We need a pneumatic oscillating tangential knife head for the flatbed cutters that small sign, gasket and packaging shops run. They buy from our catalogue and fit it themselves, and they must be able to change blades with a hex key. Reckon on 400 a year. It's a mid-priced tool: cost matters, but not as much as clean corners.

It has to cut sheet up to 10 mm thick, with none of the fixed parts closer than 5 mm to the sheet. I want an 8 mm stroke against 150 N at 6 bar, and at least 6,000 strokes a minute running free. It must stand 8 bar and 250 N up the blade. Steering turns endlessly at 600 rpm, with 2 N m about the tool's axis in corners. Keep it within 460 mm long, 120 wide and 145 off the carriage, and under 4 kg, all without motor and cables. With the air off it mustn't drop, and the blade must be covered whenever it's out of the sheet.

The carriage has a vertical row of M6 threads 26 mm below and 10, 39 and 92 mm above a 4 mm dowel; only the one at 10 is accurate. The cutter supplies X and Y, switched air for raising and lowering, filtered and oiled air for the knife (8 mm tube, G1/8), 24 V inputs for "up" and "steering home", and 5 V for a pointer. It drives one steering servo and no other motor: 100 W, 0.32 N m, 0.95 peak, half a kilo, 40 mm frame, 30 mm pilot, M4 on a 46 mm circle, 8 mm keyed shaft. Blades are carbide, 33 x 5.5 mm, 0.6 to 1.5 thick. Our electric 40 mm cartridges, with opposite lugs 6 and 7 mm wide, should fit the same holder.

---

**What the head has to carry**

"Down" is toward the blade. A 20 mm piston at 6 bar pushes 314 mm² x 0.6 = 188 N at standstill, 38 N more than the 150 asked for. The reaction lifts the slide. The presser adds up to 18 N, so the lift must hold down about 206 N. In corners the steering must give 2 N m.

**1. A self-reversing air motor**

An outside solenoid valve would have to switch both ways within 10 ms at 6,000 strokes a minute, and needs two rotating air lines. A spring-returned piston needs one line, but its spring must turn the moving mass, estimated at 50 g: 0.05 x 628² x 0.004 = 79 N. That leaves 109 N of the 188, below the 150 asked.

So the piston is double-acting, and a spool above it feeds one side and vents the other. The knife shaft is the pilot valve. Its 12 mm neck vents the pilot line for the first 2.75 mm of the stroke and fills it after 3 mm. A bleed holds the spool where it was thrown, so it has no place of rest. The ports' edges lie 0.7 mm from the lower bumper and 1 mm from the upper one. The piston covers them before it arrives, and turns on trapped air.

- Shaft and cylinder: stainless 420, hardened.
- Shaft bush: phosphor bronze, 48 mm long. It seals by its fit, with no rubber to wear.
- Piston: 7075, hard anodised, with a PTFE ring between two close lands.
- Spool: acetal, for low mass.

**2. Steering the whole cartridge**

The existing cartridges set a 40 mm bore, so the whole cartridge turns in a sleeve. A swivelling elbow on top keeps the hose still.

The servo cannot drive directly, since it peaks at 0.95 N m. At 2:1 it peaks at 1.9, still short. With 18 and 72 teeth, 4:1 gives 3.8 N m peak and 1.28 continuous. 100 W at 0.32 N m is about 3,000 rpm, so the spindle reaches 750 rpm.

The sleeve runs in two 45 x 58 x 7 bearings, 45 mm apart between centres. The outer spacer is 0.15 mm longer than the inner one, which takes up the bearings' float. Two lugs, 6 and 7 mm wide, let the cartridge enter one way only. If one lug takes all the torque, 2 N m at 20.75 mm is 96 N on about 5 mm², or 19 MPa.

**3. Lowering by air, holding by spring**

There is no driver for a lead screw's motor, so a cylinder moves the slide. A single 25 mm piston pushes 491 mm² x 0.6 = 294 N. Weight adds about 31 N and the two return springs take 130 N, which would leave 195 N against the 206 N above. So the cylinder is a tandem, longer but no wider. With one piston less its 10 mm rod, it holds (491 + 412) x 0.6 + 31 - 130 = 443 N. Air reaches the front piston through the rod, so the cutter's two lines serve it. Three M6 screws hold it by its lower end, since the belt runs past the fourth corner.

The tool axis stands 60 mm from the cylinder's line, so the rails see about 206 x 0.06 = 12 N m, or 16 with 250 N up the blade. Two 12 mm rails with long ball blocks share it, and the 27 mm between the blocks holds the top switch and its target. The link's head floats 0.5 mm sideways in a T-slot, so a misaligned slide does not bend the rod.

The two return springs lie 32 and 44.8 mm off the carriage. Each has 1.3 mm wire, 11.5 mm outside diameter and 42 active coils, at 0.65 N/mm. Compressed from 173 to 115 mm, each lifts 38 N against the 31 N of weight. With the slide 45 mm down, its lowest place, the wire's shear reaches about 940 MPa, so they are shot-peened.

A knurled nut on an M5 rod lands on the cylinder's flange and sets the depth, 0.8 mm a turn.

**4. Covering the blade and reaching the sheet**

The sole of a sprung cap stands 1 mm beyond the blade's lowest point. At the set lift of 41 mm the blade reaches 19 mm below the base plate. With an 11 mm cut, the sheet lies 8 mm below the plate. The cap then goes back 12 of its 15 mm.

One screw keeps the cap on. With it out, the cap pulls straight off, and a slot in nose and guide lets a key reach the blade screw wherever the knife stands.

**5. Making 400 a year**

The bearing, valve and rail seats must be machined however the blanks are made, and 400 sets do not repay casting dies. So the pieces come from plate and bar.

- Milled 6061: base plate, saddle, housing, cover and brackets. The housing's bearing seats share one bore, cut from one end.
- Turned 6061: barrels, rings, spacers, inlet tube, nose, presser cap and top cap. Threads and close fits are masked when anodising, except the piston's lands.
- Turned steel and bronze: sleeve, shaft, cylinder, bush and link. Shaft and cylinder are ground after hardening.
- Laser-cut steel: the home flag.
- Bought: rails, bearings, belt, drive pulley, lift cylinder, two inductive switches, pointer laser, elbow, silencer, seals, blade and screws.

**6. Cables and hoses**

Two switch cables and the pointer's cable are each held by a P-clip, which takes the pull off the device. The lift cylinder's front port has 12.5 mm of room under the turning press ring, so whoever connects the air needs a low banjo elbow there.

**Assembly and service**

1. Screw rails and top switch to the plate. Fit blocks and saddle, so that the saddle lines up the blocks. Add the flange with cylinder and link.
2. Stack bearings and spacers on the sleeve, push them into the housing and close the cover.
3. Add home switch, pulley, rings, belt, idler, motor bracket, spindle lock and pointer.
4. Lower the housing, with its two dowels, onto the saddle and over the link, and screw it on through the plate. Add depth stop and return springs.
5. Press the bush into the nose and ream it. Build the air motor upward from there, then add barrels, top cap, spring and presser.
6. Put the cartridge into the sleeve, tighten the press ring and fit the elbow.

The cartridge comes out by its press ring while a pin locks the spindle. To reach the housing's four screws, take the plate off the cutter.

**Check against the brief**

- 10 mm sheet: met in reach with the full stroke, 11 mm at the set lift; not assured against 150 N, where a stroke under 5 mm leaves less than 8 mm and the depth nut can add only 3 mm before the cap is fully back, so it needs the new air motor; the cut itself is to be tested.
- 5 mm clearance: met, 8 mm.
- 8 mm stroke against 150 N: missed. The stops allow 8 mm and the static push is 188 N, but at 150 N and 6 bar I estimate strokes under 5 mm, about 1,800 a minute, and a stall near 170 N. Running free, the air cushions leave about 7.6 mm. A larger bore would help, but the ducts already leave only 0.9 mm of cylinder wall. So the air motor needs new ducts round a larger bore, more travel between its bumpers, added at the top so that the cap still covers the blade, and a pilot valve that sends the piston up near the bottom of its stroke instead of from 3 mm on; the sizes have to be worked out within the 40 mm cartridge.
- 6,000 strokes a minute: to be tested; estimate 7,300 for the air motor as modelled. The new one's longer travel and later reversal slow it, so its rate must be worked out afresh.
- 8 bar: to be tested for strength and leakage.
- 250 N up the blade: the lift holds it at 6 bar, but the strength is to be tested. The blade's seat sees 250 / (5.5 x 0.63) = 72 MPa. With the presser's 18 N, 268 N pushes the slide up. A single 25 mm piston would give way; the tandem holds 443 N, enough for an air motor of up to 29 mm bore: 661 x 0.6 + 18 = 415 N.
- Steering: the motor gives 750 rpm against the 600 asked; the swivelling elbow is to be tested at that speed. 2 N m is met at the cartridge, as a peak only; it asks 0.5 N m of the motor, above its continuous 0.32. A 0.63 mm blade could not take all of it: 3 x 2,000 / (5.5 x 0.63²) = 2,750 MPa. The buyer has to say which blades must carry it, and thinner ones need a torque limit in the steering driver.
- Clean corners: not shown. The turning play of belt, lugs and knife guide has to be added up, and corners cut on trial.
- Size: met against 460 x 120 x 145 mm, about 386 x 107 x 130 mm with the home flag's sweep, and 410 long over the whole lift.
- Mass: 3.8 kg estimated for the model, to be weighed with the new air motor. With the bearings' inner spacer and the inlet tube in steel it would come to 3.98 kg and leave next to nothing for that motor, so both are 6061.
- No drop without air: to be tested. Each return spring lifts 38 N at the top against an estimated weight of 31 N. A much heavier motor or cartridge would use up the 7 N that one spring alone has to spare.
- Blade covered: met by 1 mm.
- Blade change: met, with hex keys of 2.5 and 2 mm.
- Carriage and air: met, with a 4 mm dowel hole, a round hole 10 mm above it, slots 26 mm below and 39 and 92 mm above, and a G1/8 elbow for 8 mm tube.
- Signals: two 24 V switches and a 5 V pointer fit the supply, but the switches are NPN; whether the inputs take that is a question for the buyer.
- Motor: met in fit, with a 30.1 mm pilot seat, M4 slots on the 46 mm circle and an 8 mm keyed pulley, but held by two of its four screws, whose grip at 0.95 N m is to be worked out.
- Electric cartridges: bore and lug slots match; the height of their lugs is to be tested.
- Blades of 0.6 to 1.5 mm: met, but a 1.5 mm blade sits 0.44 mm off the axis, which the cutter must correct; if it can't, each thickness needs its own blade clip, no longer glued into the shaft.
- Price: not costed; quotes for the parts must come before release.

The return springs are my other concern. I estimate their fatigue safety at 1.2 with the depth nut fully out, and that depends on the peening, so a life test must confirm it. If a single spring broke with the air off, the slide's 31 N would overcome the presser's 18 N and bare the blade, so there are two. Either one alone lifts at least 38 N at any height, which must be checked against the slide's weight with the new air motor. A broken one won't show in use, so the manual must have both inspected every month. Spring and tandem cylinder add cost, and leave 0.2 kg for whatever the new air motor adds.

I haven't put the new air motor into the model that follows, and I won't release the head without it.

design.py (build123d, millimetres) builds the pieces and their assembly, and ends with product, the parts list, where each made piece names the folder of its shop programs. Its other words: bodies: what moves as one, the first standing still; joins: how the copies of a body hold; joints: a tree, each at 0 in the pose drawn; after: joints that move first; holds_by: the pair that keeps a setting, or hand, or load; flexible: thin and springy; stops: copies that meet at the end of a range; couples: gears, screws, belts and cables; springs: their two ends; cables: drawn only; order: each copy with the way it comes from, and how far; show: about six seconds of the product at work; stands: false if it is held, hung or bolted down; mounted: what a wall, door or bench holds; hosted: borne by the machine named in part_of; part_of: the larger machine; in_place: wound, tied or threaded where it sits; yearly: how many are made in a year; spec: the ratings, loads, sizes and flows of such a product; drives: what moves each axis; tools: tool points with their payload; tolerances: datums, sizes and fits that matter, by piece. Part 1 of 3:

FILE: design.py
"""Pneumatic oscillating tangential knife head for a flatbed cutter, lying on its base plate. The blade points to -y."""

from math import acos, atan2, cos, degrees, dist, pi, radians, sin
from typing import NamedTuple

from build123d import *


class Step(NamedTuple):
    """One diameter of a turned piece, counted from its lower end. edge: the chamfer of its outer corners."""
    d: float
    length: float
    edge: float = 0.3
    pitch: float = 0
    knurl: bool = False


class Turned(NamedTuple):
    outside: list
    inside: list = []
    sole: tuple = ()  # a crowned lower end: diameter of its flat, rise to the rim, radius round the rim


class Drilling(NamedTuple):
    """A hole that starts at a point and runs one way. head: (diameter, depth) of a counterbore; sink: diameter of a countersink."""
    at: tuple
    way: tuple
    d: float
    depth: float
    thread: float = 0
    thread_depth: float = 0
    head: tuple = (0, 0)
    sink: float = 0
    flat: bool = False
    reamed: bool = False


PITCH = {2.5: 0.45, 3: 0.5, 4: 0.7, 5: 0.8, 6: 1, 8: 1.25}
CLEARANCE = {2.5: 2.9, 3: 3.4, 4: 4.5, 5: 5.5, 6: 6.6}
CAP_HEAD = {3: 5.5, 4: 7, 5: 8.5, 6: 10}
BUTTON_HEAD = (5.7, 1.65)  # M3
HEX_KEY = {2.5: 2, 3: 2.5, 4: 3, 5: 4, 6: 5}
SUNK_HEAD = 2.24
UP, DOWN, RIGHT, LEFT, AFT, FORE = (0, 0, 1), (0, 0, -1), (1, 0, 0), (-1, 0, 0), (0, 1, 0), (0, -1, 0)


def total(steps):
    return sum(s.length for s in steps)


def rectangle(x0, x1, y0, y1, r=0):
    return [(x0, y0, r), (x1, y0, r), (x1, y1, r), (x0, y1, r)]


def tapped(at, way, size, depth, through=False, lead=True):
    pitch = PITCH[size]
    return Drilling(at, way, round(size - pitch, 2 if size < 3 else 1), depth + (0 if through else 3 * pitch), size, depth, sink=lead * (size + 0.4))


def reamed(at, way, d, depth):
    return Drilling(at, way, d, depth, sink=d + 0.6, reamed=True)


def polar(r, angle, z):
    return r * cos(radians(angle)), r * sin(radians(angle)), z


def inward(d, angle, z):
    """Start and way of a radial hole in a round piece."""
    return polar(d / 2, angle, z), polar(-1, angle, 0)


# Axes
AXIS_X, AXIS_Z = -6.5, 90
CLOCK = 54  # the lugs stand this far right of the front
LIFT, STROKE, CAP_TRAVEL, VALVE_LIFT, LOCK_TRAVEL = 41, 8, 15, 1.5, 4.5
DEPTH_RANGE = 4  # the depth nut sets any shorter lift, or one this much longer
CAP_WORK = 12  # the cap goes back this far on a sheet of 11, whose top then lies 8 below the base plate
EDGE = 0.5  # chamfer of the milled pieces

# Fits: play of close and easy ones; interference of a bearing on its shaft, and of pins
SLIP, EASY, SNUG, PRESS = 0.03, 0.08, 0.01, 0.02

# Base plate and rails
PLATE_X, PLATE_L, PLATE_T, PLATE_R = (-41, 60.5), 193, 8, 2.5
RAIL_X, RAIL_W, RAIL_H, RAIL_PITCH, RAIL_END = (-27, 27), 12, 8, 25, 10  # MGN12
RAIL_L, RAIL_SEAT, RAIL_SEAT_W = 145, 1, 12.1
RAIL_Z = PLATE_T - RAIL_SEAT
RAIL_HOLES = range(RAIL_END, RAIL_L, RAIL_PITCH)
BLOCK_W, BLOCK_L, BLOCK_H, BLOCK_GAP, BLOCK_PITCH = 27, 45.4, 13, 3, 20  # MGN12H
MOUNT_X, MOUNT_HOLE_Y, MOUNT_DOWEL_Y, MOUNT_SLOT_Y, MOUNT_SLOT = 46, 56, 46, (20, 85, 138), 7.5
MOUNT_HEAD = (11, 5)  # for M6 cap screws

# Return springs: either one alone holds the slide up. The upper one lies outside the home flag's circle
SPRING_ZS, SPRING_SEAT_Y, SPRING_SEAT_D = (32, 44.8), 130, 12
POST_W, POST_Y, POST_L, POST_H, POST_R = 27, 0.5, 14.5, 44, 3
POST_FOOT_L, POST_FOOT_H, POST_SCREW_X, POST_SCREW_Y, POST_SPARE_X = 25, 11, 8.5, 19.8, 6.5
SPRING_ROD_IN, SPRING_ROD_SEAT = 7, 7  # pressed into the block
SPRING_ROD = Turned([Step(SPRING_ROD_SEAT + 2 * PRESS, SPRING_ROD_IN, 0.5), Step(8, 68, 0.2)])
# Music wire, shot-peened since it works at every lift
RETURN_SPRING = dict(wire=1.3, outer=11.5, active_coils=42, free_length=173, fitted_length=SPRING_SEAT_Y - POST_Y - POST_L, shot_peened=True)

# Housing: x and z as in the product, y from its lower face
HOUSING_Y, HOUSING_L, HOUSING_W, HOUSING_TOP, HOUSING_R = 81, 61, 74, 125, 8
HOUSING_LEFT, HOUSING_RIGHT, HOUSING_END = AXIS_X - HOUSING_W / 2, AXIS_X + HOUSING_W / 2, HOUSING_Y + HOUSING_L
FOOT_X, FOOT_Z, SKIRT_Z = 41, 53, 18
FOOT_R = 6.5  # for a cutter that reaches down the whole side
ARCH_W, ARCH_Z, ARCH_R = 29, 54, 5
ARCH_L, SKIRT_L, SADDLE_T = 14, 13, 5
SADDLE_Z = RAIL_Z + BLOCK_H
SADDLE_L = HOUSING_L - SKIRT_L
SADDLE_SCREW_X, SADDLE_SCREW_Y, SADDLE_DOWEL_Y, ACCESS_D = 9.5, (6, 28), 17, 8
BLOCK_HEAD_ROOM = (6.2, 3.5)  # the ball blocks' screws clamp the saddle's whole thickness, and their heads stand in pockets of the housing
MAIN_BEARING, IDLER_BEARING = (45, 58, 7), (5, 16, 5)  # 6809, 625
PRELOAD = 0.15  # the outer spacer is this much longer than the inner one: faced to suit its bearings, it takes up their float and loads them to 200 N
LIP_D, LIP_T = 54, 3
COVER_T, COVER_BORE, COVER_SPIGOT, COVER_PLAY = 3.5, 46, 2.5 - PRELOAD, 0.1
COVER_DEPTH = COVER_T + 0.3  # the cover stays off the floor of its pocket, so that it always nips the outer rings
COVER_SCREWS = [(i * 26.5, k * 23.5) for i, k in ((1, 1), (-1, 1), (-1, -1), (1, -1))]
CORNER_X, CORNER_Z = 32, 28.5
HOUSING_OUTLINE = [(HOUSING_LEFT, SKIRT_Z), (FOOT_X, SKIRT_Z), (FOOT_X, FOOT_Z), (HOUSING_RIGHT, FOOT_Z, FOOT_R),
                   (HOUSING_RIGHT, HOUSING_TOP, HOUSING_R), (HOUSING_LEFT, HOUSING_TOP, HOUSING_R)]
ARCH_OUTLINE = [(-ARCH_W / 2, 0), (ARCH_W / 2, 0), (ARCH_W / 2, ARCH_Z, ARCH_R), (-ARCH_W / 2, ARCH_Z, ARCH_R)]


def cover_outline(grow=0):
    """A square with bulged sides, about the tool axis."""
    side, top, x, z = 36 + grow, 32.5 + grow, 30.5 + grow, 28 + grow
    return [(side, 0, 15), (x, z, 5), (0, top, 30), (-x, z, 5), (-side, 0, 15), (-x, -z, 5), (0, -top, 30), (x, -z, 5)]


# Inductive switches, Q5.5 size: shielded, for mounting flush in metal, range 2; each sees a steel target
SWITCH_L, SWITCH_W, SWITCH_H, SWITCH_EYE, SWITCH_SCREWS = 28, 8, 5.5, 4, (13, 23)
HOME_Z, HOME_SLOT_W, HOME_SLOT_END = 52.5, 8.4, 1.5
TARGET_Y, TARGET_GAP, TARGET_PIN, TARGET_PRESS = 104, 1, 5, 0.03
TOP_SWITCH_Y = TARGET_Y - SWITCH_EYE
SWITCH_TARGET = Turned([Step(10, SADDLE_Z - PLATE_T - SWITCH_H - TARGET_GAP), Step(TARGET_PIN + TARGET_PRESS, SADDLE_T - 0.5)])

# P-clips that take the pull off the cables
THIN_CABLE, THICK_CABLE, CLIP_WALL, CLIP_T, CLIP_SCREW = 3, 3.5, 1, 2, 7
PLATE_CLIP, HOME_CLIP_X, LASER_CLIP_X = (36.5, 170), -38.5, 52
CLIP_HOLE = Drilling((CLIP_SCREW, 0, CLIP_T), DOWN, 3.2, CLIP_T)

# Lift cylinder: a tandem, bore 25, stroke 45
LIFT_Y, LIFT_Z, LIFT_W, LIFT_L, LIFT_BOLTS, LIFT_BORE, LIFT_ROD, LIFT_ROD_OUT = 162, 30, 40, 131, 28, 25, 10, 6
LIFT_STROKE, LIFT_FRONT, LIFT_PISTON, LIFT_SEAM = LIFT + DEPTH_RANGE, 9, 7, (38, 0.4)
LIFT_STEP = LIFT_STROKE + LIFT_PISTON + 13  # from one piston to the next, with the wall between their bores

# Its flange has a foot that catches the slide when the cylinder is off
FLANGE_T, FLANGE_LEFT, FLANGE_FOOT_X, FLANGE_FOOT_H = 7, -39, (-8, 4), 16
FLANGE_Y = LIFT_Y - FLANGE_T
FLANGE_FOOT_L = FLANGE_Y - HOUSING_END - 0.5

# Floating link: its head lies in a T-slot of the housing, with room all round and next to none lengthwise
LINK_LIP, LINK_FLOAT, LINK_PLAY = 4, 0.5, 0.1
LINK_HEAD, LINK_NECK = Step(9, 5), Step(5, LINK_LIP + 1)
LINK_Y = HOUSING_END - LINK_LIP - LINK_PLAY - LINK_HEAD.length
ROD_LINK = Turned([LINK_HEAD, LINK_NECK, Step(LINK_HEAD.d, LIFT_Y - LIFT_ROD_OUT - LINK_Y - total([LINK_HEAD, LINK_NECK])), Step(3.8, 1.3), Step(5, 6.7, 0.5, 0.8)])
LINK_HOLES = [Drilling(*inward(LINK_HEAD.d, 0, 16), 3, 10)]  # for a tommy bar

# Depth stop: a knurled nut, on a rod that goes down with the slide, lands on the flange; 0.8 a turn, jammed by a lock nut
DEPTH_X, DEPTH_Z, DEPTH_THREAD, DEPTH_ROD_L, DEPTH_ROD_IN = -31, 32, 5, 95, 11
DEPTH_NUT = Turned([Step(10, 6.5, 0), Step(20, 5, knurl=True)], [Step(DEPTH_THREAD, 11.5, 0)])  # DIN 466
LOCK_NUT = (8, 4.7)  # ISO 4032: across flats, height

# Spindle: sleeve, spacer, pulley and rings
SEAT_D, SHOULDER_D, RING_D = 40, 48.5, 55
JOURNAL_D, BEARING_W = MAIN_BEARING[0], MAIN_BEARING[2]
SLEEVE = Turned([Step(JOURNAL_D, 4), Step(SHOULDER_D, 2), Step(JOURNAL_D + SNUG, 64), Step(43.6, 2), Step(JOURNAL_D, 21.5, 0.7, 1)], [Step(SEAT_D, 93.5, 0.5)])
LUG_L, LUG_R, LUG_SLOT_DEPTH = 5, 21.5, 3.5  # the lugs' corners clear the crests of the press ring's thread
LUGS = {"Lug key": (0, 6), "Index key": (180, 7)}  # angle and width: one is wider, so the cartridge goes in one way only
BEARING_Y = (HOUSING_Y + total(SLEEVE.outside[:2]), HOUSING_END - LIP_T - BEARING_W)
SPACER_Y = BEARING_Y[0] + BEARING_W
SPACER_D, SPACER_L = 52, BEARING_Y[1] - SPACER_Y
SPACER = Turned([Step(SHOULDER_D, 1, 0.2), Step(SPACER_D, SPACER_L - 2), Step(SHOULDER_D, 1, 0.2)], [Step(JOURNAL_D + EASY, SPACER_L)])
OUTER_SPACER = Turned([Step(MAIN_BEARING[1] - 0.1, SPACER_L + PRELOAD)], [Step(LIP_D, SPACER_L + PRELOAD, 0.2)])
LOCK_Y = 109.5
OUTER_SPACER_HOLE = Drilling(*inward(MAIN_BEARING[1], 0, LOCK_Y - SPACER_Y + PRELOAD), 5, 3)
SPACER_HOLES = [Drilling(*inward(SPACER_D, 90 - CLOCK, LOCK_Y - SPACER_Y), 4.2, 5), tapped(*inward(SPACER_D, 180, 27), 4, 5, True, False)]

# Belt drive, HTD 3M
BELT_PITCH, BELT_W, BELT_BACK, BELT_LAND, BELT_TOOTH, GROOVE_D, GROOVE_IN = 3, 9, 0.85, 0.38, 1.7, 1.9, 0.3
MOUTH_D, MOUTH_OUT = 2.5, 0.55  # a scallop eases each groove's mouth in place of the standard's tip radius
BELT_Y, BELT_TEETH, PULLEY_TEETH, PINION_TEETH = 145, 96, 72, 18
PULLEY_R, PINION_R = (n * BELT_PITCH / 2 / pi for n in (PULLEY_TEETH, PINION_TEETH))
PULLEY_D, PULLEY_HUB, PULLEY_W = 2 * (PULLEY_R - BELT_LAND), 5.5, 10
PULLEY_Y = HOUSING_END - LIP_T
PULLEY = Turned([Step(SHOULDER_D, PULLEY_HUB, 0.2), Step(PULLEY_D, PULLEY_W, 0)], [Step(JOURNAL_D + EASY, PULLEY_HUB + PULLEY_W)])
PULLEY_SET_Z, KEYWAY_W, KEYWAY_FLOOR = 9.5, 3.1, 21.5  # the first set screw stands in a keyway of the sleeve, which clocks the flag to the lugs
PULLEY_SET_HOLES = [tapped(*inward(PULLEY_D, a, PULLEY_SET_Z), 3, 13, True, False) for a in (0, 270)]
KEYWAY_Z = [PULLEY_Y + PULLEY_SET_Z - HOUSING_Y + k * 0.5 for k in (-1, 1)]
FLAG_ANGLE, FLAG_T, FLAG_SCREW = 180 - CLOCK, 2, (28.6, 4)
FLAG_OUTLINE = [(24.6, -8, 1), (32.5, -8, 1), (39.5, -4.5, 1), (39.5, 4.5, 1), (32.5, 8, 1), (24.6, 8, 1)]
FLAG_HOLES = [Drilling((FLAG_SCREW[0], k * FLAG_SCREW[1], 0), UP, CLEARANCE[2.5], FLAG_T, sink=2.5 * SUNK_HEAD) for k in (-1, 1)]
PULLEY_FLAG_HOLES = [tapped(tuple((Rot(0, 0, FLAG_ANGLE) * Pos(*h.at[:2], PULLEY_HUB)).position), UP, 2.5, 6) for h in FLAG_HOLES]
IDLER_X, IDLER_Z, IDLER_WASHERS = 42, 72, 3

# Drive pulley, keyed to the shaft of the cutter's steering motor: a 100 W servo, frame 40, pilot 30, four holes for M4 on a circle of 46, shaft 8 x 25.
INPUT_X, INPUT_Z, INPUT_KEYWAY = 44, 39.9, (3, 5.4)
DRIVE_PULLEY = Turned([Step(22, 1, 0), Step(2 * (PINION_R - BELT_LAND), PULLEY_W, 0), Step(22, 1, 0), Step(15, 6)], [Step(8, 18)])
INPUT_Y = PULLEY_Y + PULLEY_HUB - DRIVE_PULLEY.outside[0].length

# The motor rides with the slide, bolted by the two holes on the spindle's side. The bracket's slots point at the spindle, and the motor is pulled
# along them to tension the belt, which runs between its legs
MOTOR_PILOT, MOTOR_PCD, MOTOR_SLOT, MOTOR_ANGLE = 30.1, 46, 3, 135
MOTOR_L, MOTOR_T, MOTOR_LEFT, MOTOR_LEG_X = 26, 6, 21, 28
MOTOR_OUTLINE = [(MOTOR_LEFT, SKIRT_Z, 1), (50, SKIRT_Z, 2), (50, 27, 2), (33, 61, 2), (MOTOR_LEFT, 61, 2)]
MOTOR_LEGS = [(28.4, 35), (43.7, 51.3)]
MOTOR_SCREWS = [(24.8, sum(leg) / 2) for leg in MOTOR_LEGS]
MOTOR_SLOTS = [((INPUT_X, INPUT_Z), MOTOR_PILOT),
               *(((INPUT_X + x, INPUT_Z + z), CLEARANCE[4]) for x, z, _ in (polar(MOTOR_PCD / 2, MOTOR_ANGLE + a, 0) for a in (0, 90)))]

RING_NUT = Turned([Step(51, 3.5), Step(RING_D, 5.5, 0.5, knurl=True)], [Step(JOURNAL_D, 9, 0.2, 1)])
LOCK_RING = Turned([Step(50, 3), Step(RING_D, 4, 0.5, knurl=True)], [Step(JOURNAL_D, 7, 0.2, 1)])
PRESS_RING = Turned([Step(RING_D, 5.5, 0.8, knurl=True), Step(48, 1.5)], [Step(JOURNAL_D, 3.5, 0.2, 1), Step(45.4, 1.5), Step(40.4, 2)])  # captive between lugs and collar
RING_NUT_Y = PULLEY_Y + total(PULLEY.outside)
LUG_Y = HOUSING_Y + total(SLEEVE.outside) - LUG_SLOT_DEPTH
PRESS_RING_Y = LUG_Y + LUG_L - total(PRESS_RING.inside[:2])
LOCK_RING_Y = PRESS_RING_Y - total(LOCK_RING.outside)


def spanner_holes(first, z, count=4):
    return [Drilling(*inward(RING_D, first + a, z), 2, 2) for a in range(0, 360, 360 // count)]


RING_NUT_HOLES, LOCK_RING_HOLES, PRESS_RING_HOLES = spanner_holes(-12, 6.2), spanner_holes(-86, 5), spanner_holes(-76, 2.7, 8)

# Spindle lock, stay rod, side bracket and pointer laser
LOCK_PLATE, LOCK_BOSS_D, LOCK_H, LOCK_SCREW, LOCK_ROOM = (24.5, 12, 2), 11, 8.5, 8.7, (8.2, 7)
LOCK_PIN = Turned([Step(3.96, 15), Step(8, 2), Step(5.96, 7.5, 0.4)])
LOCK_POCKET = (7, 5)
LOCK_SPRING = dict(wire=0.6, outer=6.5, active_coils=5, free_length=14, fitted_length=LOCK_POCKET[1] + LOCK_ROOM[1] - LOCK_PIN.outside[1].length)
STAY_X, STAY_Z, STAY_IN = -37, 60.5, 12
STAY_ROD = Turned([Step(4, 95)])  # for the motor head of an electric cartridge
BRACKET_T, BRACKET_TOP, BRACKET_STEP, BRACKET_X, BRACKET_SCREW_Z = 8, 81.5, (50, 52), 60, (62.5, 77)
BRACKET_RELIEF = 0.3  # it seats under its screws only; its leg stands this far off the housing's foot
BRACKET_LEG_X = FOOT_X + BRACKET_RELIEF
BRACKET_OUTLINE = [(BRACKET_LEG_X, SKIRT_Z), (BRACKET_X, SKIRT_Z), (BRACKET_X, BRACKET_STEP[1]), (*BRACKET_STEP, 3.5), (BRACKET_STEP[0], BRACKET_TOP, 3),
                   (HOUSING_RIGHT, BRACKET_TOP), (HOUSING_RIGHT, FOOT_Z, FOOT_R + 0.5), (BRACKET_LEG_X, FOOT_Z)]
BRACKET_HOLE, BRACKET_HOLE_D = (48, 33), 8
LASER_D, LASER_L, LASER_Z, LASER_BLOCK, LASER_SCREW_Y, LASER_SCREW_Z = 12, 32, 45, (15, 25, 24), (5, 20), 33
LASER_X = FOOT_X + LASER_BLOCK[0] / 2

# Presser cap and nose
SOLE_Y, CAP_D, NOSE_D, GUIDE_D = 21, 39, 35, 28
GLIDE_FOOT = Turned([Step(CAP_D, 14)], [Step(9, 4.5, 0), Step(34.4, 2), Step(34, 7.5, 0.2, 1)], sole=(20, 1, 5))
PRESSER_CAP = Turned([Step(34, 4.5, 0.7, 1), Step(32.5, 1.5), Step(CAP_D, 12.3), Step(CAP_D - 0.4, 0.7), Step(CAP_D, 17, knurl=True)], [Step(GUIDE_D + 1, 8), Step(NOSE_D, 28)])
CAP_Y = SOLE_Y + total(GLIDE_FOOT.outside) - total(PRESSER_CAP.outside[:2])
CAP_END, RIVET_Y = CAP_Y + total(PRESSER_CAP.outside), 60.5
RIVET_HOLE = Drilling(*inward(CAP_D, 0, RIVET_Y - CAP_Y), 4, 4.5, head=(6, 1.4), flat=True)
CAP_VENT = Drilling(*inward(CAP_D, 0, 9.5), 1.5, 3)
GUIDE_RIVET = Turned([Step(RIVET_HOLE.d - SLIP, 2.5, 0.2), Step(RIVET_HOLE.head[0] + 2 * PRESS, 1.2, 0.1)])
BUSH_D, BUSH_L, CORD = 14, 46, 1.5
BUSH_PRESS = 0.05  # the fit holds the bush and seals its grooves from each other
SPIGOT_PLAY = 0.01  # H7/g6: three screws pull the barrel's wall onto the nose's spigot, and on a close one it stays round enough for the sleeve
NOSE = Turned([Step(NOSE_D - 0.1, 46), Step(39.9, 2), Step(NOSE_D - SPIGOT_PLAY, 10), Step(28.5, 2), Step(30, 6, 0.7, 1)],
              [Step(GUIDE_D, 6), Step(15, 14), Step(BUSH_D - BUSH_PRESS, BUSH_L)])  # inside
NOSE_Y = CAP_Y + PRESSER_CAP.inside[0].length + CAP_TRAVEL
NOSE_END = NOSE_Y + total(NOSE.outside)
CAP_SPRING = dict(wire=1.8, outer=CAP_D, active_coils=4, free_length=58, fitted_length=NOSE_Y + NOSE.outside[0].length - CAP_END)
NOSE_SLOT_W, NOSE_SLOT_FLOOR = 4.1, 15.2  # the rivet's way, open at the end
NOSE_SLOT_Z = (-NOSE_SLOT_W, RIVET_Y - NOSE_Y + CAP_TRAVEL + 1)

# The head of a stop screw stands in a closed slot of the cap and keeps it on. With the screw out, the cap pulls straight off over the blade
STOP_Y, STOP_SEAT, STOP_SLOT_W, STOP_SLOT_FLOOR = RIVET_Y, 16.3, 5.7, 16.5
STOP_SLOT_Z = (STOP_Y - CAP_Y - CAP_TRAVEL - 0.5, STOP_Y - CAP_Y - (STOP_SLOT_W - CAP_HEAD[3]) / 2)
STOP_HOLE = tapped(*inward(NOSE_D, 180, STOP_Y - NOSE_Y), 3, 10.5, True, False)._replace(head=(6, NOSE_D / 2 - STOP_SEAT))
BARREL_Y, BARREL_SCREW_Z, BARREL_SCREW_ANGLES = NOSE_Y + total(NOSE.outside[:2]), 5, (60, 180, 300)
GUIDE_SCREW_R = 10
NOSE_END_HOLES = [tapped((0, k * GUIDE_SCREW_R, NOSE.inside[0].length), UP, 3, 8.5) for k in (-1, 1)]
NOSE_SIDE_HOLES = [tapped(*inward(NOSE_D, a, BARREL_Y - NOSE_Y + BARREL_SCREW_Z), 3, 7, lead=False) for a in BARREL_SCREW_ANGLES]
SUNK_BELOW = 0.4  # countersunk heads lie this far under a round face

# Knife shaft, guide and blade
BLADE_T, BLADE_W, BLADE_L, BLADE_SEAT = 0.63, 5.5, 33, 13  # the cap covers it at both ends of the stroke
KNIFE_GUIDE = Turned([Step(GUIDE_D - SLIP, 16, 0.5)])
GUIDE_Y = NOSE_Y + NOSE.inside[0].length - total(KNIFE_GUIDE.outside)
GUIDE_SLOT, HEAD_FLATS, BLADE_SCREW_Z = (19.5, 10, 2.6), 9.96, 4.5
GUIDE_END_HOLES = [Drilling((*h.at[:2], 0), UP, CLEARANCE[3], total(KNIFE_GUIDE.outside), head=(6, 3.3)) for h in NOSE_END_HOLES]
KNIFE_Y, CENTRE_D, NECK_R = GUIDE_Y + STROKE, 2.5, 0.6
KEY_WAY_W, KEY_WAY_FLOOR, KEY_WAY_Z = 4.5, 9, (BLADE_SCREW_Z, BLADE_SCREW_Z + STROKE)  # a key reaches the blade screw wherever the knife stands
NOSE_WAY_FLOOR, NOSE_WAY_Z = 13.5, (-NOSE_SLOT_W, KNIFE_Y + BLADE_SCREW_Z - NOSE_Y)
BLADE_CLIP, CLIP_CHANNEL = Turned([Step(6.97, BLADE_SEAT, 0.2)]), BLADE_W + 0.05  # the channel's walls hold both edges of a blade of 0.6 to 1.5
SHAFT_D, SHAFT_BORE, PILOT_NECK = 7.97, 8, Step(7, 12)
KNIFE_SHAFT = Turned([Step(14, 19), Step(SHAFT_D, 31.5, 0.1), PILOT_NECK, Step(SHAFT_D, 17.5, 0.1), Step(5.99, 3, 0.2), Step(3.8, 1.3), Step(5, 4.7, 0.5, 0.8)],
                     [Step(7, BLADE_SEAT, 0.2), Step(0, 76)])
BLADE_SCREW_HOLE = tapped(*inward(KNIFE_SHAFT.outside[0].d, 0, BLADE_SCREW_Z), 4, 6.5, True, False)

# Air motor. A spool feeds one side of the piston and vents the other. The supply always presses on its stem (7); pilot air under its
# foot (10) throws it up. A neck of the knife shaft is the pilot valve: in the lower part of the stroke it fills the pilot line, and the piston is
# sent up; in the upper part it vents it, and the piston is sent down. A bleed from the lower line holds the spool where it was thrown, so it has
# no place of rest, however slowly the air comes or wherever the blade was held. Before each end the piston covers that side's ports and turns
# on the trapped air, clear of the bumpers. The shaft seals by its long fit in the bush; the air is filtered and oiled
BORE, STACK_D, DUCT_R, DUCT_D, PORT_D, EXHAUST_D = 20, 28.8, 12.2, 2.5, 1.7, 3
VENT_UNTIL, FILL_FROM = 2.75, 3  # places in the stroke
LOW_CUSHION, TOP_CUSHION = 0.7, 1  # from the bumpers to the ports' edges
LOW_ANGLES, TOP_ANGLES, SUPPLY_ANGLE, PILOT_ANGLE, PIN_ANGLE, EXHAUST_ANGLES = (0, 180), (90, 270), 120, 240, 210, (45, 315)
BUMPER = (BORE + 0.2, 9, 2)
STACK_PIN, PIN_R = (2, 10), 12  # two dowels in the cylinder's wall clock the ducts; the valve tube centres and clamps the stack

# Its bush has a groove each for supply, pilot line and vent; the oil screw closes the supply's drilling, so its oil goes to shaft, spool and piston
NECK_Y = KNIFE_Y + total(KNIFE_SHAFT.outside[:2])
PILOT_YS = (NECK_Y - FILL_FROM - DUCT_D / 2, NECK_Y + DUCT_D, NECK_Y + PILOT_NECK.length - VENT_UNTIL + DUCT_D / 2)
BUSH_Y, BUSH_GROOVE, BUSH_FLANGE = NOSE_END - BUSH_L, Step(12.4, 3), Step(BORE - 0.015, 2, 0.2)  # the flange centres the cylinder
BUSH_EDGES = [BUSH_Y, *(y + k * BUSH_GROOVE.length / 2 for y in PILOT_YS for k in (-1, 1)), NOSE_END]
SHAFT_BUSH = Turned([*(BUSH_GROOVE if k % 2 else Step(BUSH_D, b - a, 0.2) for k, (a, b) in enumerate(zip(BUSH_EDGES, BUSH_EDGES[1:]))), BUSH_FLANGE],
                    [Step(SHAFT_BORE, BUSH_L + BUSH_FLANGE.length)])
BUSH_HOLES = [Drilling(*inward(BUSH_D, 0, y - BUSH_Y), DUCT_D, BUSH_D + 1) for y in PILOT_YS]
PLUG_L, PLUG_SUNK = 3, 0.4  # the end of its thread keeps each plug out of the duct
PLUG_HOLES = [Drilling(*inward(NOSE_D, a, y - NOSE_Y), DUCT_D, 11.5, 3, PLUG_SUNK + PLUG_L + 0.8) for a, y in zip((SUPPLY_ANGLE, PILOT_ANGLE), PILOT_YS)]
PILOT_VENT = Drilling(*inward(NOSE_D, 0, PILOT_YS[2] - NOSE_Y), DUCT_D, 11.5)
NOSE_DUCTS = [Drilling(polar(12, a, total(NOSE.outside)), DOWN, 3, NOSE_END - y + 0.5) for a, y in zip((SUPPLY_ANGLE, PILOT_ANGLE), PILOT_YS)]
NOSE_PIN_HOLE = Drilling(polar(PIN_R, PIN_ANGLE, total(NOSE.outside)), DOWN, STACK_PIN[0] - PRESS, 7, reamed=True)

PISTON_PLAY = 0.06  # before hard anodising: the lands run close, since they shut the ports and trap the air that turns the piston
PISTON_D, PISTON_Y = BORE - PISTON_PLAY, KNIFE_Y + total(KNIFE_SHAFT.outside[:4])
PISTON = Turned([Step(PISTON_D, 3, 0.2), Step(15.1, 2.5), Step(PISTON_D, 3.5, 0.2)], [Step(6, 3.3, 0.2), Step(5, 5.7, 0.2, 0.8)])  # centred on the shaft's ground pilot
PISTON_HOLES = [Drilling((k * 5, 0, total(PISTON.outside)), DOWN, 2, 2) for k in (-1, 1)]  # for a pin spanner
PISTON_RING = (BORE, 17.6, 2.4)  # an O-ring under it presses it to the bore
BUMPER_Z = (BUSH_FLANGE.length, PISTON_Y + total(PISTON.outside) - NOSE_END)
CYLINDER_L = BUMPER_Z[1] + BUMPER[2]
CYLINDER = Turned([Step(STACK_D - SLIP, CYLINDER_L, 0.2)], [Step(BORE, CYLINDER_L)])
PORTS = [*((a, BUMPER_Z[0] + BUMPER[2] + LOW_CUSHION + PORT_D / 2) for a in LOW_ANGLES), *((a, BUMPER_Z[1] - TOP_CUSHION - PORT_D / 2) for a in TOP_ANGLES)]
CYLINDER_PORTS = [Drilling(*inward(STACK_D, a, z), PORT_D, 5.5) for a, z in PORTS]
CYLINDER_HOLES = [*(Drilling(polar(DUCT_R, a, CYLINDER_L), DOWN, DUCT_D, CYLINDER_L - z + 1) for a, z in PORTS),
                  *(Drilling(polar(r, a, z), way, d, depth) for z, way in ((0, UP), (CYLINDER_L, DOWN))
                    for r, a, d, depth in (*((DUCT_R, a, DUCT_D, CYLINDER_L / 2 + 1) for a in (SUPPLY_ANGLE, PILOT_ANGLE)), (PIN_R, PIN_ANGLE, STACK_PIN[0] + 0.05, 5)))]

HEAD_Y, HEAD_T = NOSE_END + CYLINDER_L, 3
CYLINDER_HEAD = Turned([Step(STACK_D - SLIP, HEAD_T, 0.2)])
HEAD_HOLES = [*(Drilling(polar(DUCT_R, a, HEAD_T), DOWN, DUCT_D, HEAD_T) for a in (*LOW_ANGLES, *TOP_ANGLES, SUPPLY_ANGLE, PILOT_ANGLE)),
              Drilling(polar(PIN_R, PIN_ANGLE, HEAD_T), DOWN, STACK_PIN[0] - PRESS, HEAD_T, reamed=True)]
HEAD_GROOVES = [(PILOT_ANGLE, DUCT_D, 1.4), (LOW_ANGLES[0], 1, 0.5)]  # angle, width and depth of the pilot line and the bleed, from their ducts to the middle

SPOOL_D, STEM_D, SPOOL_PLAY = 10, 7, 0.04
SPOOL_LAND, VALVE_GROOVE = Step(SPOOL_D - SPOOL_PLAY, 2.6, 0), Step(12.5, 2.5)
SHUTTLE = Turned([Step(SPOOL_LAND.d, 2.5, 0.2), Step(7, 4.2), SPOOL_LAND, Step(7.5, 4), SPOOL_LAND, Step(STEM_D - SPOOL_PLAY, 7.6, 0.2)], [Step(7, 0.5, 0), Step(0, 9), Step(4, 14, 0.2)])
SHUTTLE_HOLE = Drilling(*inward(SPOOL_D, 0, total(SHUTTLE.outside[:3]) + SHUTTLE.outside[3].length / 2), DUCT_D, SPOOL_D)
DISTRIBUTOR = Turned([Step(STACK_D - SLIP, 17.5, 0.2), Step(16, 15)],
                     [Step(SPOOL_D, 7.5, 0), VALVE_GROOVE, Step(SPOOL_D, 4.1, 0), VALVE_GROOVE, Step(SPOOL_D, 4.4, 0), Step(STEM_D, 4, 0.2), Step(4.5, 1, 0), Step(12, 6.5, 0.5)])
DISTRIBUTOR_Y = HEAD_Y + HEAD_T
DISTRIBUTOR_END = DISTRIBUTOR_Y + total(DISTRIBUTOR.outside)
EXHAUST_R, EXHAUST_Z = 9.8, (5, 19.3)
VALVE_WAYS = [(a, total(DISTRIBUTOR.inside[:k]) + DISTRIBUTOR.inside[k].length / 2) for k, angles in enumerate((TOP_ANGLES, [SUPPLY_ANGLE], LOW_ANGLES), 1) for a in angles]
DISTRIBUTOR_HOLES = [*(Drilling(polar(DUCT_R, a, 0), UP, DUCT_D, z + 0.5) for a, z in VALVE_WAYS), Drilling(polar(PIN_R, PIN_ANGLE, 0), UP, STACK_PIN[0] + 0.05, 5)]
EXHAUST_DUCTS = [Drilling(polar(EXHAUST_R, a, 0), UP, EXHAUST_D, DISTRIBUTOR.outside[0].length) for a in EXHAUST_ANGLES]
CROSS_DUCTS = [*(Drilling(*inward(STACK_D, a, z), 2.3, 10.5) for a, z in VALVE_WAYS), *(Drilling(*inward(STACK_D, a, EXHAUST_Z[0]), 2.8, 10.5) for a in EXHAUST_ANGLES),
               *(Drilling(*inward(DISTRIBUTOR.outside[1].d, a, EXHAUST_Z[1]), EXHAUST_D, 4.5) for a in TOP_ANGLES)]
VALVE_TUBE = Turned([Step(33, 51)], [Step(30, 6.5, 0.2, 1), Step(31, 2), Step(STACK_D, 40.5), Step(24, 2)])  # it clamps the stack and closes its cross drillings
VALVE_TUBE_Y = DISTRIBUTOR_Y + DISTRIBUTOR.outside[0].length - total(VALVE_TUBE.inside[:3])
VALVE_TUBE_HOLES = [Drilling(*inward(VALVE_TUBE.outside[0].d, a, HEAD_Y + HEAD_T / 2 - VALVE_TUBE_Y), 2.5, 2.5) for a in EXHAUST_ANGLES]  # for a hook spanner

# Barrels, collar and top cap
UPPER_D, BARREL_THREAD, COLLAR_D = 39, 35, 45
LOWER_BARREL = Turned([Step(SEAT_D - 0.04, 111), Step(32.8, 2), Step(BARREL_THREAD, 7, 0.7, 1)], [Step(NOSE_D, 65), Step(25, 55)])
BARREL_SOCKET = [Step(35.3, 2, 0.2), Step(BARREL_THREAD, 10.5, 0, 1)]  # an O-ring's seat, then the thread
UPPER_BARREL = Turned([Step(UPPER_D, 125.5)], [*BARREL_SOCKET, Step(34, 100.5, 0), *BARREL_SOCKET[::-1]])
UPPER_Y = BARREL_Y + LOWER_BARREL.outside[0].length
GRIP_Y, GRIP_L, GRIP_D = 228.5, 74.5, 40
SILENCER = (33.9, 20, 5)  # stands off the cap, so that its whole face breathes
TOP_CAP = Turned([Step(SILENCER[1] + 2 * PRESS, SILENCER[2]), Step(22, 1, 0), Step(BARREL_THREAD, 8.5, 0.7, 1), Step(32.8, 2), Step(40, 8.5, 0.6, knurl=True)],
                 [Step(12, 7, 0.5), Step(8.8, 8), Step(9.73, 10, 0.2, 0.907)])  # G1/8
TOP_CAP_Y = UPPER_Y + total(UPPER_BARREL.outside) - total(TOP_CAP.outside[:-1])
TOP_Y = TOP_CAP_Y + total(TOP_CAP.outside)
VENT_R, VENT_ANGLES = 13.3, [side + 22 * k for side in (0, 180) for k in range(-2, 3)]
VENT_RISERS = [Drilling(polar(VENT_R, a, total(TOP_CAP.outside[:2])), UP, 4, 16.7) for a in VENT_ANGLES]
VENTS = [Drilling(*inward(TOP_CAP.outside[-1].d, a, 20.8), 3.5, 6.5) for a in VENT_ANGLES]
TUBE_END = [Step(11.95, 1.3, 0.2), Step(9.6, 2), Step(11.95, 2.7, 0.1)]  # with the O-ring's groove
TUBE_L = TOP_CAP_Y - DISTRIBUTOR_END - 0.5
INLET_TUBE = Turned([*TUBE_END, Step(14, TUBE_L), *TUBE_END[::-1]], [Step(7, TUBE_L + 2 * total(TUBE_END))])
INLET_Y = DISTRIBUTOR_END - total(TUBE_END)
COLLAR = Turned([Step(COLLAR_D, 7.5)], [Step(SEAT_D, 7.5)])
COLLAR_Y, COLLAR_PITCH, COLLAR_ANGLES = 178.3, 8, (-20, 20, 160, 200)
COLLAR_MID, KEY_PIN, COLLAR_SPOT = total(COLLAR.outside) / 2, (3, 5), (6, 0.4)
COLLAR_HOLES = [Drilling(*inward(COLLAR_D, a, COLLAR_MID), 3.2, 3.5, head=COLLAR_SPOT) for a in COLLAR_ANGLES]
COLLAR_PIN_HOLES = [Drilling(*inward(COLLAR_D, a, COLLAR_MID), KEY_PIN[0] - PRESS, 3.5, reamed=True) for a, _ in LUGS.values()]
KEY_FLOOR, KEY_T, KEY_L, KEY_SLOT_Y = 17, 2.5, COLLAR_Y + total(COLLAR.outside) - LUG_Y, (170, 202)
KEY_HOLE = Drilling((COLLAR_Y + COLLAR_MID - LUG_Y, 0, KEY_T), DOWN, KEY_PIN[0] - PRESS, KEY_T, reamed=True)
HEIGHT_HOLES = [tapped(*inward(SEAT_D, a, COLLAR_Y + COLLAR_MID + k * COLLAR_PITCH - BARREL_Y), 3, 4.5, lead=False) for k in range(3) for a in COLLAR_ANGLES]
BARREL_HOLES = [Drilling(*inward(SEAT_D, a, BARREL_SCREW_Z), CLEARANCE[3], 3.5, sink=3 * SUNK_HEAD + 2 * SUNK_BELOW) for a in BARREL_SCREW_ANGLES]
ELBOW_ANGLE, ELBOW_RISE, ELBOW_REACH, ELBOW_D, HOSE_D, STUD_HEX = -30, 33, 21, 15, 8, 8.5

# Holes of the milled pieces
PLATE_HOLES = [*(tapped((x, y, RAIL_Z), DOWN, 3, RAIL_Z, True) for x in RAIL_X for y in RAIL_HOLES),
               *(tapped((k * POST_SCREW_X, POST_Y + POST_SCREW_Y, PLATE_T), DOWN, 4, PLATE_T, True) for k in (-1, 1)),
               *(tapped((0, TOP_SWITCH_Y + y, PLATE_T), DOWN, 2.5, PLATE_T, True) for y in SWITCH_SCREWS),
               *(Drilling((k * SADDLE_SCREW_X, HOUSING_Y + SKIRT_L + y, PLATE_T), DOWN, ACCESS_D, PLATE_T) for y in SADDLE_SCREW_Y for k in (-1, 1)),
               tapped((PLATE_CLIP[0] + CLIP_SCREW, PLATE_CLIP[1], PLATE_T), DOWN, 3, PLATE_T, True),
               Drilling((MOUNT_X, MOUNT_HOLE_Y, PLATE_T), DOWN, CLEARANCE[6], PLATE_T, head=MOUNT_HEAD, sink=MOUNT_HEAD[0] + 2 * EDGE),
               reamed((MOUNT_X, MOUNT_DOWEL_Y, PLATE_T), DOWN, 4, PLATE_T)]
FLANGE_SCREWS = [(DEPTH_X, FLANGE_T / 2), (7, FLANGE_T / 2), (sum(FLANGE_FOOT_X) / 2, 5 - FLANGE_FOOT_L)]
PLATE_BACK_HOLES = [Drilling((x, FLANGE_Y + y, 0), UP, CLEARANCE[4], PLATE_T, head=(8, 4.4)) for x, y in FLANGE_SCREWS]
POST_FOOT_HOLES = [Drilling((k * POST_SCREW_X, POST_SCREW_Y, POST_FOOT_H), DOWN, CLEARANCE[4], POST_FOOT_H, head=(7.5, 4.4)) for k in (-1, 1)]
POST_ROD_HOLES = [reamed((0, POST_L, z - PLATE_T), FORE, SPRING_ROD_SEAT, SPRING_ROD_IN + 1) for z in SPRING_ZS]
POST_FACE_HOLES = [*(tapped((0, 0, z - PLATE_T), AFT, 4, POST_L - SPRING_ROD_IN, True) for z in SPRING_ZS),
                   *(tapped((k * POST_SPARE_X, 0, SPRING_ZS[0] - PLATE_T - 2), AFT, 4, 6) for k in (-1, 1))]
# Three screws hold the lift cylinder: the belt runs past the fourth corner
FLANGE_BOLT_HOLES = [Drilling((i * LIFT_BOLTS / 2, 0, LIFT_Z + k * LIFT_BOLTS / 2), AFT, CLEARANCE[6], FLANGE_T) for i, k in ((-1, -1), (1, -1), (-1, 1))]
FLANGE_HOLES = [*FLANGE_BOLT_HOLES,
                Drilling((0, FLANGE_T, LIFT_Z), FORE, LIFT_ROD + 1, FLANGE_T), Drilling((DEPTH_X, FLANGE_T, DEPTH_Z), FORE, DEPTH_THREAD + 1, FLANGE_T)]
FLANGE_EDGE_HOLES = [tapped((x, y, PLATE_T), UP, 4, 9.5) for x, y in FLANGE_SCREWS]
SADDLE_BLOCK_HOLES = [Drilling((x + i * BLOCK_PITCH / 2, (SADDLE_L + k * BLOCK_PITCH) / 2, SADDLE_T), DOWN, CLEARANCE[3], SADDLE_T)
                      for x in RAIL_X for i in (-1, 1) for k in (-1, 1)]
SADDLE_SCREW_HOLES = [Drilling((k * SADDLE_SCREW_X, y, SADDLE_T), DOWN, CLEARANCE[4], SADDLE_T) for y in SADDLE_SCREW_Y for k in (-1, 1)]
SADDLE_DOWEL_HOLES = [reamed((k * SADDLE_SCREW_X, SADDLE_DOWEL_Y, SADDLE_T), DOWN, 3.02, SADDLE_T) for k in (-1, 1)]
TARGET_HOLE = reamed((0, TARGET_Y - HOUSING_Y - SKIRT_L, SADDLE_T), DOWN, TARGET_PIN, SADDLE_T)
HOUSING_FACE_HOLES = [*(tapped((AXIS_X + x, COVER_DEPTH, AXIS_Z + z), AFT, 4, 10) for x, z in COVER_SCREWS),
                      *(tapped((AXIS_X + i * CORNER_X, 0, AXIS_Z + k * CORNER_Z), AFT, 3, 8) for i in (-1, 1) for k in (-1, 1)),
                      *(Drilling((0, ARCH_L, z), AFT, SPRING_SEAT_D, SPRING_SEAT_Y - HOUSING_Y - ARCH_L, sink=SPRING_SEAT_D + 0.6, flat=True) for z in SPRING_ZS)]
HOUSING_TOP_HOLES = [tapped((DEPTH_X, HOUSING_L, DEPTH_Z), FORE, DEPTH_THREAD, DEPTH_ROD_IN), reamed((STAY_X, HOUSING_L, STAY_Z), FORE, STAY_ROD.outside[0].d - 0.03, STAY_IN + 1),
                     *(tapped((AXIS_X + SWITCH_EYE - x, HOUSING_L - SWITCH_H, HOME_Z), FORE, 2.5, 5.5) for x in SWITCH_SCREWS),
                     tapped((HOME_CLIP_X, HOUSING_L - SWITCH_H, HOME_Z - CLIP_SCREW), FORE, 3, 5.5), *(tapped((x, HOUSING_L, z), FORE, 3, 8.5) for x, z in MOTOR_SCREWS)]
MOTOR_HOLES = [Drilling((x, MOTOR_L, z), FORE, CLEARANCE[3], MOTOR_L, head=(6, 3.3)) for x, z in MOTOR_SCREWS]
HOUSING_BACK_HOLES = [*(tapped((h.at[0], h.at[1] + SKIRT_L, SADDLE_Z + SADDLE_T), UP, 4, 8.5) for h in SADDLE_SCREW_HOLES),
                      *(reamed((h.at[0], h.at[1] + SKIRT_L, SADDLE_Z + SADDLE_T), UP, 3 - PRESS, 7) for h in SADDLE_DOWEL_HOLES)]
HOUSING_HEAD_POCKETS = [Drilling((h.at[0], h.at[1] + SKIRT_L, SADDLE_Z + SADDLE_T), UP, *BLOCK_HEAD_ROOM, flat=True) for h in SADDLE_BLOCK_HOLES]
HOUSING_SIDE_HOLES = [Drilling((HOUSING_RIGHT, LOCK_Y - HOUSING_Y, AXIS_Z), LEFT, 4.1, 9, head=LOCK_POCKET),
                      *(tapped((HOUSING_RIGHT, LOCK_Y - HOUSING_Y + k * LOCK_SCREW, AXIS_Z), LEFT, 2.5, 8.5, True) for k in (-1, 1)),
                      *(tapped((HOUSING_RIGHT, HOUSING_L - BRACKET_T / 2, z), LEFT, 3, 7) for z in BRACKET_SCREW_Z),
                      *(tapped((FOOT_X, y, LASER_SCREW_Z), LEFT, 3, 9.5) for y in LASER_SCREW_Y)]
COVER_HOLES = [Drilling((x, z, 0), UP, CLEARANCE[4], COVER_T, sink=4 * SUNK_HEAD + 0.2) for x, z in COVER_SCREWS]
BRACKET_FACE_HOLES = [tapped((IDLER_X, 0, IDLER_Z), AFT, 5, BRACKET_T, True), Drilling((BRACKET_HOLE[0], 0, BRACKET_HOLE[1]), AFT, BRACKET_HOLE_D, BRACKET_T, sink=BRACKET_HOLE_D + 1),
                      Drilling((BRACKET_LEG_X, 0, FOOT_Z), AFT, 3, BRACKET_T), *(tapped((57, 0, z), AFT, 3, BRACKET_T, True) for z in (21, 42, 49))]

BRACKET_EDGE_HOLES = [Drilling((BRACKET_STEP[0], BRACKET_T / 2, z), LEFT, CLEARANCE[3], BRACKET_STEP[0] - HOUSING_RIGHT, head=(6, 4.5)) for z in BRACKET_SCREW_Z]
BRACKET_CLIP_HOLE = tapped((LASER_CLIP_X - CLIP_SCREW, BRACKET_T / 2, SKIRT_Z), UP, 3, 5.5)
LASER_SEAT = reamed((0, 0, 0), AFT, LASER_D, LASER_BLOCK[1])
LASER_BLOCK_Z = (FOOT_Z - LASER_BLOCK[2] - LASER_Z, FOOT_Z - LASER_Z)
LASER_BLOCK_HOLES = [Drilling((LASER_BLOCK[0] / 2, y, LASER_SCREW_Z - LASER_Z), LEFT, CLEARANCE[3], LASER_BLOCK[0], head=(6, 3.3)) for y in LASER_SCREW_Y]
LASER_SET_HOLE = tapped((0, LASER_BLOCK[1] / 2, LASER_BLOCK_Z[0]), UP, 4, 12.5, True, False)
LOCK_BODY_HOLES = [Drilling((k * LOCK_SCREW, 0, LOCK_PLATE[2]), DOWN, CLEARANCE[2.5], LOCK_PLATE[2], sink=2.5 * SUNK_HEAD) for k in (-1, 1)]
LOCK_BODY_BORE = Drilling((0, 0, 0), UP, 6.1, LOCK_H, head=LOCK_ROOM)


def outline(points, plane=Plane.XY):
    """A sketch through points (x, y) or (x, y, corner radius)."""
    with BuildSketch(plane) as sketch:
        Polygon(*(p[:2] for p in points), align=None)
        for x, y, r in (p for p in points if len(p) > 2 and p[2]):
            fillet(sketch.vertices().sort_by_distance((x, y, 0))[0], r)
    return sketch.sketch


def half_section(piece):
    """Points (radius, z, corner radius) of a turned piece, up its outside and down its inside, with the outer corners chamfered."""
    def side(steps):
        return [(s.d / 2, total(steps[:k + end]), s.edge) for k, s in enumerate(steps) for end in (0, 1)]

    raw = side(piece.outside) + side(piece.inside or [Step(0, total(piece.outside))])[::-1]
    raw = [p for p, before in zip(raw, raw[-1:] + raw) if dist(p[:2], before[:2]) > 1e-6]
    points = []
    for a, b, c in zip(raw[-1:] + raw, raw, raw[1:] + raw[:1]):
        back, ahead = dist(a[:2], b[:2]), dist(b[:2], c[:2])
        turn = (b[0] - a[0]) * (c[1] - b[1]) - (b[1] - a[1]) * (c[0] - b[0])
        edge = min(b[2], 0.4 * back, 0.4 * ahead)
        if piece.sole and b is raw[0]:
            points += [(piece.sole[0] / 2, 0, 0), (b[0], *piece.sole[1:])]
        elif turn > 1e-9 and b[0] and edge > 0.09:
            points += [(b[0] + (p[0] - b[0]) * edge / s, b[1] + (p[1] - b[1]) * edge / s, 0) for p, s in ((a, back), (c, ahead))]
        elif abs(turn) > 1e-9:
            points.append((*b[:2], 0))
    return points


def turn(piece):
    """Revolves a turned piece about z."""
    revolve(outline(half_section(piece), Plane.XZ), Axis.Z)


def drill(*holes):
    """Cuts holes with their counterbores, countersinks, threads and drill points."""
    for h in holes:
        steps = [(d / 2, deep) for d, deep in (h.head, (h.thread, h.thread_depth)) if d]
        steps += [(h.d / 2, h.depth)] * (not steps or steps[-1][1] < h.depth)
        wall = [(r, z) for (r, deep), start in zip(steps, [0] + [s[1] for s in steps]) for z in (start, deep)]
        if h.sink:
            wall[:1] = [(h.sink / 2, 0), (wall[0][0], h.sink / 2 - wall[0][0])]
        axis = Plane(h.at, z_dir=h.way)
        section = Plane(h.at, x_dir=axis.x_dir, z_dir=-axis.y_dir)
        revolve(outline([(0, 0), *wall, (0, h.depth + (0 if h.flat else 0.3 * h.d))], section), Axis(h.at, h.way), mode=Mode.SUBTRACT)


def turned_piece(piece, *holes):
    with BuildPart() as part:
        turn(piece)
        drill(*holes)
    return part.part


def ring(outside, inside, length):
    return turned_piece(Turned([Step(outside, length, 0)], [Step(inside, length, 0)]))


def side_slot(floor, width, z0, z1, angle=0):
    """The floor of a round-ended slot along a turned piece."""
    with BuildSketch(Plane(polar(floor, angle, (z0 + z1) / 2), x_dir=UP, z_dir=polar(1, angle, 0))) as sketch:
        SlotCenterToCenter(z1 - z0, width)
    return sketch.sketch


def slot_between(a, b, width, plane=Plane.XY):
    """A round-ended slot between two points of a plane."""
    with BuildSketch(plane) as sketch:
        SlotCenterPoint((Vector(a) + Vector(b)) / 2, b, width)
    return sketch.sketch


def make_base_plate():
    with BuildPart() as plate:
        extrude(outline(rectangle(*PLATE_X, 0, PLATE_L, PLATE_R)), PLATE_T)
        for width, depth in (MOUNT_HEAD, (CLEARANCE[6], PLATE_T)):
            with BuildSketch(Plane.XY.offset(PLATE_T)):
                with Locations(*((MOUNT_X, y) for y in MOUNT_SLOT_Y)):
                    SlotCenterToCenter(MOUNT_SLOT, width, rotation=90)
            extrude(amount=-depth, mode=Mode.SUBTRACT)
        chamfer(plate.faces().sort_by(Axis.Z)[-1].edges(), EDGE)
        with BuildSketch(Plane.XY.offset(PLATE_T)):
            with Locations(*((x, PLATE_L / 2) for x in RAIL_X)):
                Rectangle(RAIL_SEAT_W, PLATE_L)
        extrude(amount=-RAIL_SEAT, mode=Mode.SUBTRACT)
        drill(*PLATE_HOLES, *PLATE_BACK_HOLES)
    return plate.part


POST_OUTLINE = [(-POST_W / 2, 0), (POST_W / 2, 0), (POST_W / 2, POST_H, POST_R), (-POST_W / 2, POST_H, POST_R)]


def make_spring_block():
    with BuildPart() as block:
        extrude(outline(POST_OUTLINE, Plane.XZ), POST_L, dir=AFT)
        extrude(outline(rectangle(-POST_W / 2, POST_W / 2, 0, POST_FOOT_L)), POST_FOOT_H)
        chamfer(block.faces().sort_by(Axis.Y)[0].edges(), EDGE)
        drill(*POST_FOOT_HOLES, *POST_ROD_HOLES, *POST_FACE_HOLES)
    return block.part


FLANGE_OUTLINE = [(FLANGE_LEFT, PLATE_T), (LIFT_W / 2, PLATE_T), (LIFT_W / 2, LIFT_Z + LIFT_W / 2, 2), (FLANGE_LEFT, LIFT_Z + LIFT_W / 2, 8)]


def make_cylinder_flange():
    with BuildPart() as flange:
        extrude(outline(FLANGE_OUTLINE, Plane.XZ), FLANGE_T, dir=AFT)
        extrude(outline(rectangle(*FLANGE_FOOT_X, PLATE_T, PLATE_T + FLANGE_FOOT_H), Plane.XZ), FLANGE_FOOT_L, dir=FORE)
        drill(*FLANGE_HOLES, *FLANGE_EDGE_HOLES)
    return flange.part


SADDLE_OUTLINE = rectangle(HOUSING_LEFT, FOOT_X, 0.2, SADDLE_L - 0.2)


def make_saddle():
    with BuildPart() as saddle:
        extrude(outline(SADDLE_OUTLINE), SADDLE_T)
        drill(*SADDLE_BLOCK_HOLES, *SADDLE_SCREW_HOLES, *SADDLE_DOWEL_HOLES, TARGET_HOLE)
    return saddle.part


def make_switch_target():
    return turned_piece(SWITCH_TARGET)


MAIN_SEAT = Drilling((AXIS_X, COVER_DEPTH, AXIS_Z), AFT, LIP_D, HOUSING_L - COVER_DEPTH, head=(MAIN_BEARING[1], HOUSING_L - COVER_DEPTH - LIP_T), sink=MAIN_BEARING[1] + 1, flat=True)
COVER_POCKET = [(AXIS_X + x, AXIS_Z + z, r) for x, z, r in cover_outline(COVER_PLAY)]
HOME_SLOT = rectangle(HOUSING_LEFT - 10, HOME_SLOT_END, HOME_Z - HOME_SLOT_W / 2, HOME_Z + HOME_SLOT_W / 2, 3.2)
CLIP_POCKET = rectangle(HOUSING_LEFT - 10, HOME_CLIP_X + 5, HOME_Z - CLIP_SCREW - 5, HOME_Z + HOME_SLOT_W / 2, 3.2)
HEAD_SLOT_Y, HEAD_SLOT_W = LINK_Y - HOUSING_Y + (LINK_HEAD.length + LINK_PLAY) / 2, LINK_HEAD.length + LINK_PLAY
T_SLOT = [((-LINK_HEAD.d / 2 - LINK_FLOAT, HEAD_SLOT_Y), (LINK_HEAD.d / 2 + LINK_FLOAT, HEAD_SLOT_Y), HEAD_SLOT_W, LIFT_Z + LINK_HEAD.d / 2 + LINK_FLOAT),
          ((0, HEAD_SLOT_Y + 0.6), (0, HOUSING_L + 2), LINK_NECK.d + 2 * LINK_FLOAT, LIFT_Z + LINK_NECK.d / 2 + LINK_FLOAT)]  # ends, width and roof of its two cuts


def make_housing():
    with BuildPart() as housing:
        extrude(outline(HOUSING_OUTLINE, Plane.XZ), HOUSING_L, dir=AFT)
        chamfer(housing.faces().filter_by(Axis.Y).edges(), EDGE)
        extrude(outline(rectangle(HOUSING_LEFT, FOOT_X, SKIRT_L, HOUSING_L)), SADDLE_Z + SADDLE_T, mode=Mode.SUBTRACT)
        extrude(outline(ARCH_OUTLINE, Plane.XZ), ARCH_L, dir=AFT, mode=Mode.SUBTRACT)
        extrude(outline(COVER_POCKET, Plane.XZ), COVER_DEPTH, dir=AFT, mode=Mode.SUBTRACT)
        for pocket in (HOME_SLOT, CLIP_POCKET):
            extrude(outline(pocket, Plane.XZ.offset(-HOUSING_L)), SWITCH_H, dir=FORE, mode=Mode.SUBTRACT)
        for a, b, width, roof in T_SLOT:
            extrude(slot_between(a, b, width), roof, mode=Mode.SUBTRACT)
        drill(MAIN_SEAT, *HOUSING_FACE_HOLES, *HOUSING_TOP_HOLES, *HOUSING_BACK_HOLES, *HOUSING_HEAD_POCKETS, *HOUSING_SIDE_HOLES)
    return housing.part


COVER_SPIGOT_D = MAIN_BEARING[1] - 0.1


def make_cover():
    with BuildPart() as cover:
        extrude(outline(cover_outline()), COVER_T)
        with BuildSketch(Plane.XY.offset(COVER_T)):
            Circle(COVER_SPIGOT_D / 2)
            Circle(LIP_D / 2, mode=Mode.SUBTRACT)
        extrude(amount=COVER_SPIGOT)
        drill(Drilling((0, 0, 0), UP, COVER_BORE, COVER_T, flat=True), *COVER_HOLES)
    return cover.part


def make_side_bracket():
    with BuildPart() as bracket:
        extrude(outline(BRACKET_OUTLINE, Plane.XZ), BRACKET_T, dir=AFT)
        chamfer(bracket.faces().filter_by(Axis.Y).edges(), EDGE)
        drill(*BRACKET_FACE_HOLES, *BRACKET_EDGE_HOLES, BRACKET_CLIP_HOLE)
    return bracket.part


LASER_OUTLINE = rectangle(-LASER_BLOCK[0] / 2, LASER_BLOCK[0] / 2, *LASER_BLOCK_Z, 0.6)


def make_laser_block():
    with BuildPart() as block:
        extrude(outline(LASER_OUTLINE, Plane.XZ), LASER_BLOCK[1], dir=AFT)
        drill(LASER_SEAT, *LASER_BLOCK_HOLES, LASER_SET_HOLE)
    return block.part


LOCK_OUTLINE = rectangle(-LOCK_PLATE[0] / 2, LOCK_PLATE[0] / 2, -LOCK_PLATE[1] / 2, LOCK_PLATE[1] / 2, 1)


def make_lock_body():
    with BuildPart() as body:
        extrude(outline(LOCK_OUTLINE), LOCK_PLATE[2])
        drill(*LOCK_BODY_HOLES)
        with BuildSketch(Plane.XY.offset(LOCK_PLATE[2])):
            Circle(LOCK_BOSS_D / 2)
        extrude(amount=LOCK_H - LOCK_PLATE[2])
        drill(LOCK_BODY_BORE)
    return body.part


def make_lock_pin():
    return turned_piece(LOCK_PIN)


def make_spring_rod():
    return turned_piece(SPRING_ROD)


def make_stay_rod():
    return turned_piece(STAY_ROD)


def make_rod_link():
    return turned_piece(ROD_LINK, *LINK_HOLES)
